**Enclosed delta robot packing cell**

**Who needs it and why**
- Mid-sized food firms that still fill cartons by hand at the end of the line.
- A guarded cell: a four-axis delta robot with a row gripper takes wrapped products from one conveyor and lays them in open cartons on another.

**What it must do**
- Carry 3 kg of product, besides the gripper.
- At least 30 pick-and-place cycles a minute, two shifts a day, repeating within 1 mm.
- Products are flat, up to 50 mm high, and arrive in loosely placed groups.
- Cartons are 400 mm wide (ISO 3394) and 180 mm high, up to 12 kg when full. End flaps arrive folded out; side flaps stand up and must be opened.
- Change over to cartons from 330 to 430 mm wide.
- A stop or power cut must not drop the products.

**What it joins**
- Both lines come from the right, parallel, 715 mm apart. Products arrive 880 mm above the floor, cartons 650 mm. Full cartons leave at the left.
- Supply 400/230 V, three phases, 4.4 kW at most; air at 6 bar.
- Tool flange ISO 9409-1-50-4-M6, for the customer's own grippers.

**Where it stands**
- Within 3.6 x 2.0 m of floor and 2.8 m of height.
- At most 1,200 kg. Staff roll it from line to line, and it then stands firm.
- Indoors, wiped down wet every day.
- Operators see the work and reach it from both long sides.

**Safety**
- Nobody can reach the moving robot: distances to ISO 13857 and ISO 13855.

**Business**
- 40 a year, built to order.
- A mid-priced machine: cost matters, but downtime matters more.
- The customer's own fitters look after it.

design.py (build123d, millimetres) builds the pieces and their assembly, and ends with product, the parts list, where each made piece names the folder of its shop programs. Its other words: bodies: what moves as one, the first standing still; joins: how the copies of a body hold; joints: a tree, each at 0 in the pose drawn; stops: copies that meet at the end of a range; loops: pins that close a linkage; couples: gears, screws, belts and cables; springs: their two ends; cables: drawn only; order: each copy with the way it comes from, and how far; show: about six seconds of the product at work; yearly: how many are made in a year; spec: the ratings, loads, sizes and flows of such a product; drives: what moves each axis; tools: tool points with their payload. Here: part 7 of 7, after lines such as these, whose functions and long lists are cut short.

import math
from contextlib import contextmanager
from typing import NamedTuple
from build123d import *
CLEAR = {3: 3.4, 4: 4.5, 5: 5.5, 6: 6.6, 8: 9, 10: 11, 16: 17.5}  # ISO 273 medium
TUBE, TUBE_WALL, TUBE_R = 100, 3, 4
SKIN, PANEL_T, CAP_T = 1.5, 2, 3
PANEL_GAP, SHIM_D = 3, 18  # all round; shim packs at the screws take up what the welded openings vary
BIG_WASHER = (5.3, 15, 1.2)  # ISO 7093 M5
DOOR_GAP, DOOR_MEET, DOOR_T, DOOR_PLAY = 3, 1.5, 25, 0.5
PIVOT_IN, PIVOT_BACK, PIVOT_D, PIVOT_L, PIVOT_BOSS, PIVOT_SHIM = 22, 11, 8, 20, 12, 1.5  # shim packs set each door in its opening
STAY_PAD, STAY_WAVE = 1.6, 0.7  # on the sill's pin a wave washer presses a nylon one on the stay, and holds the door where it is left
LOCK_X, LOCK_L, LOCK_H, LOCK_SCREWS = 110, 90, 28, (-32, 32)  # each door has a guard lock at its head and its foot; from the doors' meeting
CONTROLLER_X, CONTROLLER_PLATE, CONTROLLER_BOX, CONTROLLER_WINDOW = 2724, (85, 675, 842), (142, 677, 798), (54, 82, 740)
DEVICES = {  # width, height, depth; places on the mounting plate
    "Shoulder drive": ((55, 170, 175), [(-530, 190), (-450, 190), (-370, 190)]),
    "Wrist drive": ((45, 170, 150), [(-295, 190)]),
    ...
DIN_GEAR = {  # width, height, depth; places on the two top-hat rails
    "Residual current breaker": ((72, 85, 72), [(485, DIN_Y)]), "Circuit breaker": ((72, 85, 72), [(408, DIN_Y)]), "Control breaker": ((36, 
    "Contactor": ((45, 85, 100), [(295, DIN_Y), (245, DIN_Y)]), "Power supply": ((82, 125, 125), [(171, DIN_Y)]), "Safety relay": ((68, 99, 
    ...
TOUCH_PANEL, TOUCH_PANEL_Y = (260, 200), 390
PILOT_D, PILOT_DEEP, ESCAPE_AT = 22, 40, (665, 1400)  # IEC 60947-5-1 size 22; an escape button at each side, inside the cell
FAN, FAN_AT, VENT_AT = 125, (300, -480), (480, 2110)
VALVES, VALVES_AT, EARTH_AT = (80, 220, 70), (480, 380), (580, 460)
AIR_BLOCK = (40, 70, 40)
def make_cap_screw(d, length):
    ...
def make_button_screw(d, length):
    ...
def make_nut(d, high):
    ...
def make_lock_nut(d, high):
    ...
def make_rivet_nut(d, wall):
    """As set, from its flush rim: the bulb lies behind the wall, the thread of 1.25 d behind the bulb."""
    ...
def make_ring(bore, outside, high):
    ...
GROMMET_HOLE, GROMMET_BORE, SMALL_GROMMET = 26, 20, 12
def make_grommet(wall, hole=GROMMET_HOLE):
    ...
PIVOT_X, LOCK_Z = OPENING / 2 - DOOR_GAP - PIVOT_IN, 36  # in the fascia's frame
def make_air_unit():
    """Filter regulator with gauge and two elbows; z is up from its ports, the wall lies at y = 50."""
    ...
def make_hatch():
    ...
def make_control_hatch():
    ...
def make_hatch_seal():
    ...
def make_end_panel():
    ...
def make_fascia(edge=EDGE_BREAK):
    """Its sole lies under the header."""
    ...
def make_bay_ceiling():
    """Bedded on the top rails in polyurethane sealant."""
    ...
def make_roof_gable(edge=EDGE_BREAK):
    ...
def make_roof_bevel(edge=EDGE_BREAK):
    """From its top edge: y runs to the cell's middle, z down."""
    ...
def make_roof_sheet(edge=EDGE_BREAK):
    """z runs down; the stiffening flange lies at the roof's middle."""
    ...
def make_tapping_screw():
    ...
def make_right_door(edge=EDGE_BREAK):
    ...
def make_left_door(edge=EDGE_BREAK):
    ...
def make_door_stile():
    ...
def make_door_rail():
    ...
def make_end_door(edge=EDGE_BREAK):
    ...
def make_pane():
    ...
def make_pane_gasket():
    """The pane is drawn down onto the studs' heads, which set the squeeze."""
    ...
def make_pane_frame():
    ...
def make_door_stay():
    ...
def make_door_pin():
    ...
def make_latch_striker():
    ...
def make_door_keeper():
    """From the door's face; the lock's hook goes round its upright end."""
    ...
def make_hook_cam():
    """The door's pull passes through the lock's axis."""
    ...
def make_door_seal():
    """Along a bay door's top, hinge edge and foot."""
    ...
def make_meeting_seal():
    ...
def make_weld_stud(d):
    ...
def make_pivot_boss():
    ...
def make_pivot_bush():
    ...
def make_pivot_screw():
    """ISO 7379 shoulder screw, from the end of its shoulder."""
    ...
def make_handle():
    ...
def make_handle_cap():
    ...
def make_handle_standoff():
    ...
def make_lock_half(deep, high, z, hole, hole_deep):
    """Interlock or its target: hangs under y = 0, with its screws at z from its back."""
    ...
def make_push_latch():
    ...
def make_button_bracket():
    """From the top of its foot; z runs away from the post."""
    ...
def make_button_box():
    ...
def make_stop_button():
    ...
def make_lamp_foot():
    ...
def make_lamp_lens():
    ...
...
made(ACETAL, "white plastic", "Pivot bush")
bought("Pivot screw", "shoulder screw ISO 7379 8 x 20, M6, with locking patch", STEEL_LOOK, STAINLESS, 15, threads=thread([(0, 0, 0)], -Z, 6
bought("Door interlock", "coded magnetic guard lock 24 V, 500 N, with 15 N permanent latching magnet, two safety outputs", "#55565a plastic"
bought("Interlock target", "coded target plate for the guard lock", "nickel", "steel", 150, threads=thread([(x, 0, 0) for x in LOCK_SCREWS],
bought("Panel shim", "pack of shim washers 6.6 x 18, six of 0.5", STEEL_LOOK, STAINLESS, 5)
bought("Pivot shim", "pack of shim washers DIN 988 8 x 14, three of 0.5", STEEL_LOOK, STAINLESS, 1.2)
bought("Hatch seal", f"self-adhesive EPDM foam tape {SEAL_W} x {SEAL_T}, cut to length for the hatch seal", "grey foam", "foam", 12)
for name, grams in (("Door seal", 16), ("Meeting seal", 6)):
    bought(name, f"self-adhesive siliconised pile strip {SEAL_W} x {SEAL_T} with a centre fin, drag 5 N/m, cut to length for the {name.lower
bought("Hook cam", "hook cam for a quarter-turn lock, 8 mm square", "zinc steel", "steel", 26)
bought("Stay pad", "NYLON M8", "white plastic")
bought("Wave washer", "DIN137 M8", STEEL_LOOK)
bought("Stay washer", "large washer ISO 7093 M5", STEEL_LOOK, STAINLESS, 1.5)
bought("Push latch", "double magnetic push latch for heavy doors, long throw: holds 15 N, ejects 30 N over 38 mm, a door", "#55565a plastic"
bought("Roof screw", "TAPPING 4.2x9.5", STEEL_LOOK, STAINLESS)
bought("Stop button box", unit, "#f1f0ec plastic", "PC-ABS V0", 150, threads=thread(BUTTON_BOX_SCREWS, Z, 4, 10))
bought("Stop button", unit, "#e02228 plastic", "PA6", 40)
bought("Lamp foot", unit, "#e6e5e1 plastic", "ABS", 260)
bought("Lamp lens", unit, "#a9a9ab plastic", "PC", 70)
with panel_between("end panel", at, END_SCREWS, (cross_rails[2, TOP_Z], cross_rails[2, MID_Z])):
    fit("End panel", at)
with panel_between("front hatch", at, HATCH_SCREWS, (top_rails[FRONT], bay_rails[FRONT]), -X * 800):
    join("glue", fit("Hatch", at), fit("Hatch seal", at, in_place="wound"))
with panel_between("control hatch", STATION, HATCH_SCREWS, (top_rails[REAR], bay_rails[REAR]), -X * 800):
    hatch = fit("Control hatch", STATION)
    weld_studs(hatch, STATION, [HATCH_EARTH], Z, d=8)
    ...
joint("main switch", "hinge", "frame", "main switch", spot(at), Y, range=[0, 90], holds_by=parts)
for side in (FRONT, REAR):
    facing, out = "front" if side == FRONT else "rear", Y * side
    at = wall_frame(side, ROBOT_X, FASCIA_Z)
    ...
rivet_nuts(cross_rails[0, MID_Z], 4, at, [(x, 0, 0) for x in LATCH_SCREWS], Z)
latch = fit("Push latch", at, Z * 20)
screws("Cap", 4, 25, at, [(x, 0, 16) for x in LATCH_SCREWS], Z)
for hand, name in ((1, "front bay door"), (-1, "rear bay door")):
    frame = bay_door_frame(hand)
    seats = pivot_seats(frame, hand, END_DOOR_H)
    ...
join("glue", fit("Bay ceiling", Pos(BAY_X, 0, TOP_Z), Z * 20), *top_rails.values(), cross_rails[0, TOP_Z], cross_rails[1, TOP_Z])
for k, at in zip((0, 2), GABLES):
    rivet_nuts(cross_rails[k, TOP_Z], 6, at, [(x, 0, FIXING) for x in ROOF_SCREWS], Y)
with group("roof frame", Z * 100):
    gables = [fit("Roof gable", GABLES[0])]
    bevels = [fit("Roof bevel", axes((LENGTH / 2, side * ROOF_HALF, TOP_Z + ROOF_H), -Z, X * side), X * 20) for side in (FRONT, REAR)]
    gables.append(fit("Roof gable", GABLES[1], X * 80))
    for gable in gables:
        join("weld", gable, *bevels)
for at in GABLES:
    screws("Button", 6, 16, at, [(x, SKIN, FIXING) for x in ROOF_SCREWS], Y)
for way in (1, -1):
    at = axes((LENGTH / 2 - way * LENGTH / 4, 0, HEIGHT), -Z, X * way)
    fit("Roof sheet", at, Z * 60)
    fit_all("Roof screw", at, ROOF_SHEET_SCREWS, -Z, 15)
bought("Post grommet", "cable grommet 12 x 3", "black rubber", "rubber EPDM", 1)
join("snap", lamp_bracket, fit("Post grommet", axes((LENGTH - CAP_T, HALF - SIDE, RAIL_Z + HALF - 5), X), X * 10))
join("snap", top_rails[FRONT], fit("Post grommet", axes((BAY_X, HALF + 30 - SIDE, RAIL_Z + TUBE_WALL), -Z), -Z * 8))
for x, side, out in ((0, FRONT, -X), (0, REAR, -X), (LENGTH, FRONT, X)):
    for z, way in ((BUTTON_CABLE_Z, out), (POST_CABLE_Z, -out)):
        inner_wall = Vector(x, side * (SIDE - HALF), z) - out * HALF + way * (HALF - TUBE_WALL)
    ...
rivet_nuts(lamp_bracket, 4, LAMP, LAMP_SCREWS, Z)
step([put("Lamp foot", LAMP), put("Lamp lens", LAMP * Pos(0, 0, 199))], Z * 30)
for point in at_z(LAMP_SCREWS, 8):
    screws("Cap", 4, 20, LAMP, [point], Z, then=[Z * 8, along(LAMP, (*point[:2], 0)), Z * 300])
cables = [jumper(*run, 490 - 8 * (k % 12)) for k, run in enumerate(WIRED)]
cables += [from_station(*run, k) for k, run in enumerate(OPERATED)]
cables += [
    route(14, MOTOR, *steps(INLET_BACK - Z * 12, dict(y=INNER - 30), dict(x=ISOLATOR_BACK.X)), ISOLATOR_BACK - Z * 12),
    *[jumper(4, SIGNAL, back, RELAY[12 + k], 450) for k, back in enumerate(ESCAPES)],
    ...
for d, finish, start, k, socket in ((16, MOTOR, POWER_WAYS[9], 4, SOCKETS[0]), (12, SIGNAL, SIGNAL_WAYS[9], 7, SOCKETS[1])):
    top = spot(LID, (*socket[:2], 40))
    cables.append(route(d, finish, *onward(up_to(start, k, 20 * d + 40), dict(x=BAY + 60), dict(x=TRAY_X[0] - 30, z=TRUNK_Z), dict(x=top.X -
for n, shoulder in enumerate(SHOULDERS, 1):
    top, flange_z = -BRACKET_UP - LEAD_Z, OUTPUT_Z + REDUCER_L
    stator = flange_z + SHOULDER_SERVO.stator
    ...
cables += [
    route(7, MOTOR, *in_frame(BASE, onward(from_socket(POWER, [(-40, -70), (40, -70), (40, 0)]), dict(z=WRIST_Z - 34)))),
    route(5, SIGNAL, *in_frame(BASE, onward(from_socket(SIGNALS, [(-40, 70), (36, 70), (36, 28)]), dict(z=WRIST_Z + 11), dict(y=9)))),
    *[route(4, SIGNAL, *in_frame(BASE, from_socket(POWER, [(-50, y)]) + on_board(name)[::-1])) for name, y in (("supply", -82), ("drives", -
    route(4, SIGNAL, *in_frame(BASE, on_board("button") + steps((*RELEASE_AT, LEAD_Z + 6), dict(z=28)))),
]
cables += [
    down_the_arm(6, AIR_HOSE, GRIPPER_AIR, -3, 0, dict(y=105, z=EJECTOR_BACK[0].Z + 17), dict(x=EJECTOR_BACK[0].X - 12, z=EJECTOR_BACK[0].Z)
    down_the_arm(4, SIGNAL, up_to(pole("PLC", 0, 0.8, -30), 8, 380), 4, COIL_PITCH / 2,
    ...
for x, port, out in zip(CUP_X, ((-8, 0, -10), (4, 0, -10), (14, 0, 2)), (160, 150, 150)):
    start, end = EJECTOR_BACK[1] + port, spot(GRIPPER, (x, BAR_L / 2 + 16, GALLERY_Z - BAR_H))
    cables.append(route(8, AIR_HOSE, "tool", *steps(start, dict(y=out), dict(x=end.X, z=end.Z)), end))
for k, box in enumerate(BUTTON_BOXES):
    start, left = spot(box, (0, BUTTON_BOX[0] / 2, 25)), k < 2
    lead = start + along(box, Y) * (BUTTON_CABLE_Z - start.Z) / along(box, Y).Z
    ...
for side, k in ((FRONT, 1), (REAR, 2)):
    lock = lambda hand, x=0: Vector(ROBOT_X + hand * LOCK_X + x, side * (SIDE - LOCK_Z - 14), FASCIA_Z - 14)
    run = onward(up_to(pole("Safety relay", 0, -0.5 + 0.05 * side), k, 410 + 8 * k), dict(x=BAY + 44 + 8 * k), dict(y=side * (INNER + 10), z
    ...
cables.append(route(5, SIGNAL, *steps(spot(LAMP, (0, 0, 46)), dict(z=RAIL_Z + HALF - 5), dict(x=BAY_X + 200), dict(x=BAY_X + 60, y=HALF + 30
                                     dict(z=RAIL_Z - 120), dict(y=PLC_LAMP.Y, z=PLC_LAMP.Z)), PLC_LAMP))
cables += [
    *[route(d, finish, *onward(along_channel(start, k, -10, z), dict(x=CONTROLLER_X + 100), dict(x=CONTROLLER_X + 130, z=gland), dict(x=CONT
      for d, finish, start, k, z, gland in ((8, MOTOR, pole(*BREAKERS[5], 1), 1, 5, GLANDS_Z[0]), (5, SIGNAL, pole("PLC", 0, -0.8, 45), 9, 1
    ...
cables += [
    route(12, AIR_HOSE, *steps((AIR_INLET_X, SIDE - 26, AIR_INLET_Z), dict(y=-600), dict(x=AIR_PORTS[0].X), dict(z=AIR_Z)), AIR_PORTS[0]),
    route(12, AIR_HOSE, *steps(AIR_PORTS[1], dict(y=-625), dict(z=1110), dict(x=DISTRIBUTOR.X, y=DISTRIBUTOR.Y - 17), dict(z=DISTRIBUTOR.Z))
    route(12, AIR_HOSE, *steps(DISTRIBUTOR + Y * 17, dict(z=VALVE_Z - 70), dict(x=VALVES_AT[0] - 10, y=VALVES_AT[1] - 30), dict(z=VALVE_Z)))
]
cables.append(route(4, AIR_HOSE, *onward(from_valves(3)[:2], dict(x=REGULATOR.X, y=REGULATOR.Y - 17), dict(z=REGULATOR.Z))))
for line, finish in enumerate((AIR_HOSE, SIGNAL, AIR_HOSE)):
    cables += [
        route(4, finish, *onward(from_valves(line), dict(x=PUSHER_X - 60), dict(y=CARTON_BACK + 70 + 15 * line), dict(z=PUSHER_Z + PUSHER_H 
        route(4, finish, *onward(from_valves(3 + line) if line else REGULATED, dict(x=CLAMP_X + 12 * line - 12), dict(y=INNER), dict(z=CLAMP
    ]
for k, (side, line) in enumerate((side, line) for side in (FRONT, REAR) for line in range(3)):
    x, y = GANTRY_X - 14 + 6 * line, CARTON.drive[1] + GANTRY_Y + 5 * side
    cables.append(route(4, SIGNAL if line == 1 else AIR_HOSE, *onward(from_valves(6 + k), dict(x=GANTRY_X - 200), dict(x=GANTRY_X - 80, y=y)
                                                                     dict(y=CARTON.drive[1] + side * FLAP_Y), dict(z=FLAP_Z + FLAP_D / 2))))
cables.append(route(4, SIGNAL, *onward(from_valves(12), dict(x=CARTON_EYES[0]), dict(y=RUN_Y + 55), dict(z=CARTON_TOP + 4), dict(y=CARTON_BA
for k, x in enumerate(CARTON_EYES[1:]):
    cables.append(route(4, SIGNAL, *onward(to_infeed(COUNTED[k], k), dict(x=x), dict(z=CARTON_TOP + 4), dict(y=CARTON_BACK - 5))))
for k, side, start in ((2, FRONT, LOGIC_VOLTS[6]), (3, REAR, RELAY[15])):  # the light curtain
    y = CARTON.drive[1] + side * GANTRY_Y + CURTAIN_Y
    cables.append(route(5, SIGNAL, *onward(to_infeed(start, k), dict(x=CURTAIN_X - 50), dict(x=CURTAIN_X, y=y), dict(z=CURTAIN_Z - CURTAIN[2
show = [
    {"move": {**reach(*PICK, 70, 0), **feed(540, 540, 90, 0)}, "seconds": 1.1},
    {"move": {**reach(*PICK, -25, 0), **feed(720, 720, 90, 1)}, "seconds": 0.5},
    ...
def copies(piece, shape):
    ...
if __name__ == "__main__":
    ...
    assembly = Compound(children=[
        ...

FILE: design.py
        *copies("Cap screw M5x35", make_cap_screw(5, 35)),  # Cap screw M5x35
        *copies("Rivet nut M4 for 3 mm", make_rivet_nut(4, 3)),  # Rivet nut M4 for 3 mm
        *copies("Photo-eye", make_photo_eye()),  # Photo-eye
        *copies("Cap screw M4x35", make_cap_screw(4, 35)),  # Cap screw M4x35
        *copies("Gantry post", make_gantry_post()),  # Gantry post
        *copies("Gantry foot", make_gantry_foot()),  # Gantry foot
        *copies("Gantry beam", make_gantry_beam()),  # Gantry beam
        *copies("Button screw M6x25", make_button_screw(6, 25)),  # Button screw M6x25
        *copies("Flap hanger", make_flap_hanger()),  # Flap hanger
        *copies("Flap actuator", make_flap_actuator()),  # Flap actuator
        *copies("Flap shaft", make_flap_shaft()),  # Flap shaft
        *copies("Button screw M5x20", make_button_screw(5, 20)),  # Button screw M5x20
        *copies("Paddle hub", make_paddle_hub()),  # Paddle hub
        *copies("Paddle", make_paddle()),  # Paddle
        *copies("Button screw M6x20", make_button_screw(6, 20)),  # Button screw M6x20
        *copies("Side guide", make_side_guide()),  # Side guide
        *copies("Upper guide", make_upper_guide()),  # Upper guide
        *copies("Infeed guide", make_infeed_guide()),  # Infeed guide
        *copies("End block", make_end_block()),  # End block
        *copies("Cap screw M5x30, thread lock", make_cap_screw(5, 30)),  # Cap screw M5x30, thread lock
        *copies("Cap screw M5x60, thread lock", make_cap_screw(5, 60)),  # Cap screw M5x60, thread lock
        *copies("Return bar", make_return_bar()),  # Return bar
        *copies("Controller plate", make_controller_plate()),  # Controller plate
        *copies("Controller frame", make_controller_frame()),  # Controller frame
        *copies("Controller box", make_controller_box()),  # Controller box
        *copies("Controller lid", make_controller_lid()),  # Controller lid
        *copies("Box gland", make_box_gland()),  # Box gland
        *copies("Speed controller", make_snap_in(*CONTROLLER_WINDOW[:2], 2, CAP_T, 120, 1)),  # Speed controller
        *copies("End guard", make_end_guard()),  # End guard
        *copies("Guard washer", make_ring(*BIG_WASHER)),  # Guard washer
        *copies("Carton infill", make_carton_infill()),  # Carton infill
        *copies("Product infill", make_product_infill()),  # Product infill
        *copies("Carton tunnel", make_carton_tunnel()),  # Carton tunnel
        *copies("Button screw M5x20, thread lock", make_button_screw(5, 20)),  # Button screw M5x20, thread lock
        *copies("Light sender", make_light_bar()),  # Light sender
        *copies("Light receiver", make_light_bar()),  # Light receiver
        *copies("Cabinet body", make_cabinet_body()),  # Cabinet body
        *copies("Cabinet jamb", make_cabinet_jamb()),  # Cabinet jamb
        *copies("Cabinet top", make_cabinet_top()),  # Cabinet top
        *copies("Cabinet foot", make_cabinet_foot()),  # Cabinet foot
        *copies("Product hood", make_product_hood()),  # Product hood
        *copies("Weld stud M5", make_weld_stud(5)),  # Weld stud M5
        *copies("Camera shelf", make_camera_shelf()),  # Camera shelf
        *copies("Shelf grommet", make_grommet(PANEL_T)),  # Shelf grommet
        *copies("Rivet nut M4 for 2 mm", make_rivet_nut(4, 2)),  # Rivet nut M4 for 2 mm
        *copies("Camera", make_camera()),  # Camera
        *copies("Vision controller", make_device(VISION)),  # Vision controller
        *copies("Button screw M4x12", make_button_screw(4, 12)),  # Button screw M4x12
        *copies("Ring lamp", make_ring_lamp()),  # Ring lamp
        *copies("Nut M5", make_lock_nut(5, 4.7)),  # Nut M5
        *copies("Cabinet grommet", make_grommet(SKIN)),  # Cabinet grommet
        *copies("Cabinet door", make_cabinet_door()),  # Cabinet door
        *copies("Lock housing", make_lock_housing(SKIN)),  # Lock housing
        *copies("Lock core", make_lock_core()),  # Lock core
        *copies("Lock cam", make_lock_cam()),  # Lock cam
        *copies("Button screw M5x10, thread lock", make_button_screw(5, 10)),  # Button screw M5x10, thread lock
        *copies("Hinge pin", make_hinge_pin()),  # Hinge pin
        *copies("Hinge barrel", make_hinge_barrel()),  # Hinge barrel
        *copies("Rivet nut M5 for 2 mm", make_rivet_nut(5, 2)),  # Rivet nut M5 for 2 mm
        *copies("Mounting plate", make_mounting_plate()),  # Mounting plate
        *copies("Shoulder drive", make_device(DEVICES["Shoulder drive"][0])),  # Shoulder drive
        *copies("Wrist drive", make_device(DEVICES["Wrist drive"][0])),  # Wrist drive
        *copies("Braking resistor", make_device(DEVICES["Braking resistor"][0])),  # Braking resistor
        *copies("Inverter", make_device(DEVICES["Inverter"][0])),  # Inverter
        *copies("Robot controller", make_device(DEVICES["Robot controller"][0])),  # Robot controller
        *copies("Mains filter", make_device(DEVICES["Mains filter"][0])),  # Mains filter
        *copies("Top-hat rail", make_din_rail()),  # Top-hat rail
        *copies("Residual current breaker", make_din_gear(DIN_GEAR["Residual current breaker"][0])),  # Residual current breaker
        *copies("Circuit breaker", make_din_gear(DIN_GEAR["Circuit breaker"][0])),  # Circuit breaker
        *copies("Control breaker", make_din_gear(DIN_GEAR["Control breaker"][0])),  # Control breaker
        *copies("Contactor", make_din_gear(DIN_GEAR["Contactor"][0])),  # Contactor
        *copies("Power supply", make_din_gear(DIN_GEAR["Power supply"][0])),  # Power supply
        *copies("Safety relay", make_din_gear(DIN_GEAR["Safety relay"][0])),  # Safety relay
        *copies("PLC", make_din_gear(DIN_GEAR["PLC"][0])),  # PLC
        *copies("Network switch", make_din_gear(DIN_GEAR["Network switch"][0])),  # Network switch
        *copies("Motion monitor", make_din_gear(DIN_GEAR["Motion monitor"][0])),  # Motion monitor
        *copies("Fuse unit", make_din_gear(DIN_GEAR["Fuse unit"][0])),  # Fuse unit
        *copies("Shoulder breaker", make_din_gear(DIN_GEAR["Shoulder breaker"][0])),  # Shoulder breaker
        *copies("Branch breaker", make_din_gear(DIN_GEAR["Branch breaker"][0])),  # Branch breaker
        *copies("Terminal strip", make_din_gear(DIN_GEAR["Terminal strip"][0])),  # Terminal strip
        *copies("Entry plate", make_entry_plate()),  # Entry plate
        *copies("Button screw M4x16", make_button_screw(4, 16)),  # Button screw M4x16
        *copies("Filter fan", make_grille(FAN, FAN, 60)),  # Filter fan
        *copies("Outlet filter", make_grille(FAN, 60, 20)),  # Outlet filter
        *copies("Valve terminal", make_device(VALVES)),  # Valve terminal
        *copies("Air distributor", make_device(AIR_BLOCK)),  # Air distributor
        *copies("Clamp regulator", make_device(AIR_BLOCK)),  # Clamp regulator
        *copies("Air unit", make_air_unit()),  # Air unit
        *copies("Air inlet", make_air_inlet()),  # Air inlet
        *copies("Earth lug", make_earth_lug()),  # Earth lug
        *copies("Earth lock washer", make_ring(8.4, 15, 0.8)),  # Earth lock washer
        *copies("Escape button", make_pilot(40, 22)),  # Escape button
        *copies("Pilot nut", make_nut(PILOT_D, 6)),  # Pilot nut
        *copies("End panel", make_end_panel()),  # End panel
        *copies("Panel shim", make_ring(CLEAR[6], SHIM_D, PANEL_GAP)),  # Panel shim
        *copies("Hatch", make_hatch()),  # Hatch
        *copies("Hatch seal", make_hatch_seal()),  # Hatch seal
        *copies("Control hatch", make_control_hatch()),  # Control hatch
        *copies("Touch panel", make_snap_in(*TOUCH_PANEL, 6, SKIN, PILOT_DEEP, 8)),  # Touch panel
        *copies("Start button", make_pilot(23, 12)),  # Start button
        *copies("Cycle stop button", make_pilot(23, 12)),  # Cycle stop button
        *copies("Reset button", make_pilot(23, 12)),  # Reset button
        *copies("Door button", make_pilot(23, 12)),  # Door button
        *copies("Mode switch", make_pilot(16, 22)),  # Mode switch
        *copies("Pendant socket", make_pilot(26, 34)),  # Pendant socket
        *copies("Rivet nut M4 for 1.5 mm", make_rivet_nut(4, 1.5)),  # Rivet nut M4 for 1.5 mm
        *copies("Mains inlet", make_mains_inlet()),  # Mains inlet
        *copies("Isolator", make_isolator()),  # Isolator
        *copies("Isolator handle", make_isolator_handle()),  # Isolator handle
        *copies("Fascia", make_fascia()),  # Fascia
        *copies("Door interlock", make_lock_half(25, LOCK_H, LOCK_Z - DOOR_T, CLEAR[5], LOCK_H)),  # Door interlock
        *copies("Cap screw M5x45, thread lock", make_cap_screw(5, 45)),  # Cap screw M5x45, thread lock
        *copies("Left door", make_left_door()),  # Left door
        *copies("Pivot boss", make_pivot_boss()),  # Pivot boss
        *copies("Door pin", make_door_pin()),  # Door pin
        *copies("Pivot bush", make_pivot_bush()),  # Pivot bush
        *copies("Door rail", make_door_rail()),  # Door rail
        *copies("Door stile", make_door_stile()),  # Door stile
        *copies("Handle", make_handle()),  # Handle
        *copies("Handle standoff", make_handle_standoff()),  # Handle standoff
        *copies("Handle cap", make_handle_cap()),  # Handle cap
        *copies("Button screw M6x10", make_button_screw(6, 10)),  # Button screw M6x10
        *copies("Pane gasket", make_pane_gasket()),  # Pane gasket
        *copies("Pane", make_pane()),  # Pane
        *copies("Pane frame", make_pane_frame()),  # Pane frame
        *copies("Interlock target", make_lock_half(18, 22, 9, 4, 10)),  # Interlock target
        *copies("Pivot shim", make_ring(PIVOT_D + 0.1, 14, PIVOT_SHIM)),  # Pivot shim
        *copies("Pivot screw", make_pivot_screw()),  # Pivot screw
        *copies("Door stay", make_door_stay()),  # Door stay
        *copies("Stay pad", make_ring(8.4, 16, STAY_PAD)),  # Stay pad
        *copies("Wave washer", make_ring(8.4, 16, 0.5)),  # Wave washer
        *copies("Stay washer", make_ring(*BIG_WASHER)),  # Stay washer
        *copies("Button screw M5x8, thread lock", make_button_screw(5, 8)),  # Button screw M5x8, thread lock
        *copies("Right door", make_right_door()),  # Right door
        *copies("Push latch", make_push_latch()),  # Push latch
        *copies("Cap screw M4x25", make_cap_screw(4, 25)),  # Cap screw M4x25
        *copies("End door", make_end_door()),  # End door
        *copies("Latch striker", make_latch_striker()),  # Latch striker
        *copies("Door keeper", make_door_keeper()),  # Door keeper
        *copies("Door seal", make_door_seal()),  # Door seal
        *copies("Meeting seal", make_meeting_seal()),  # Meeting seal
        *copies("Bay lock housing", make_lock_housing(PANEL_T)),  # Bay lock housing
        *copies("Hook cam", make_hook_cam()),  # Hook cam
        *copies("Bay ceiling", make_bay_ceiling()),  # Bay ceiling
        *copies("Roof gable", make_roof_gable()),  # Roof gable
        *copies("Roof bevel", make_roof_bevel()),  # Roof bevel
        *copies("Roof sheet", make_roof_sheet()),  # Roof sheet
        *copies("Roof screw", make_tapping_screw()),  # Roof screw
        *copies("Post grommet", make_grommet(TUBE_WALL, SMALL_GROMMET)),  # Post grommet
        *copies("Button bracket", make_button_bracket()),  # Button bracket
        *copies("Stop button box", make_button_box()),  # Stop button box
        *copies("Stop button", make_stop_button()),  # Stop button
        *copies("Lamp foot", make_lamp_foot()),  # Lamp foot
        *copies("Lamp lens", make_lamp_lens()),  # Lamp lens
        *copies("Cap screw M4x20", make_cap_screw(4, 20)),  # Cap screw M4x20
    ])

product = {
    "name": "Enclosed delta robot packing cell",
    "yearly": 40,
    "pieces": pieces, "bodies": bodies, "joins": joins, "joints": joints, "stops": stops, "loops": loops, "couples": couples,
    "springs": springs, "drives": drives, "cables": cables, "order": order[0], "show": show,
    "tools": [{"on": "Gripper plate-1", "at": TOOL_POINT, "payload_kg": 3}],  # of product, besides the gripper's own mass
    "spec": {
        "grams": 880000,
        "size": [3200, 1800, 2525], "mates": [["Tool spindle-1", "PCD 50"]],
        "volts": 230, "watts": 4400,  # on three phases, each against neutral
    },
}
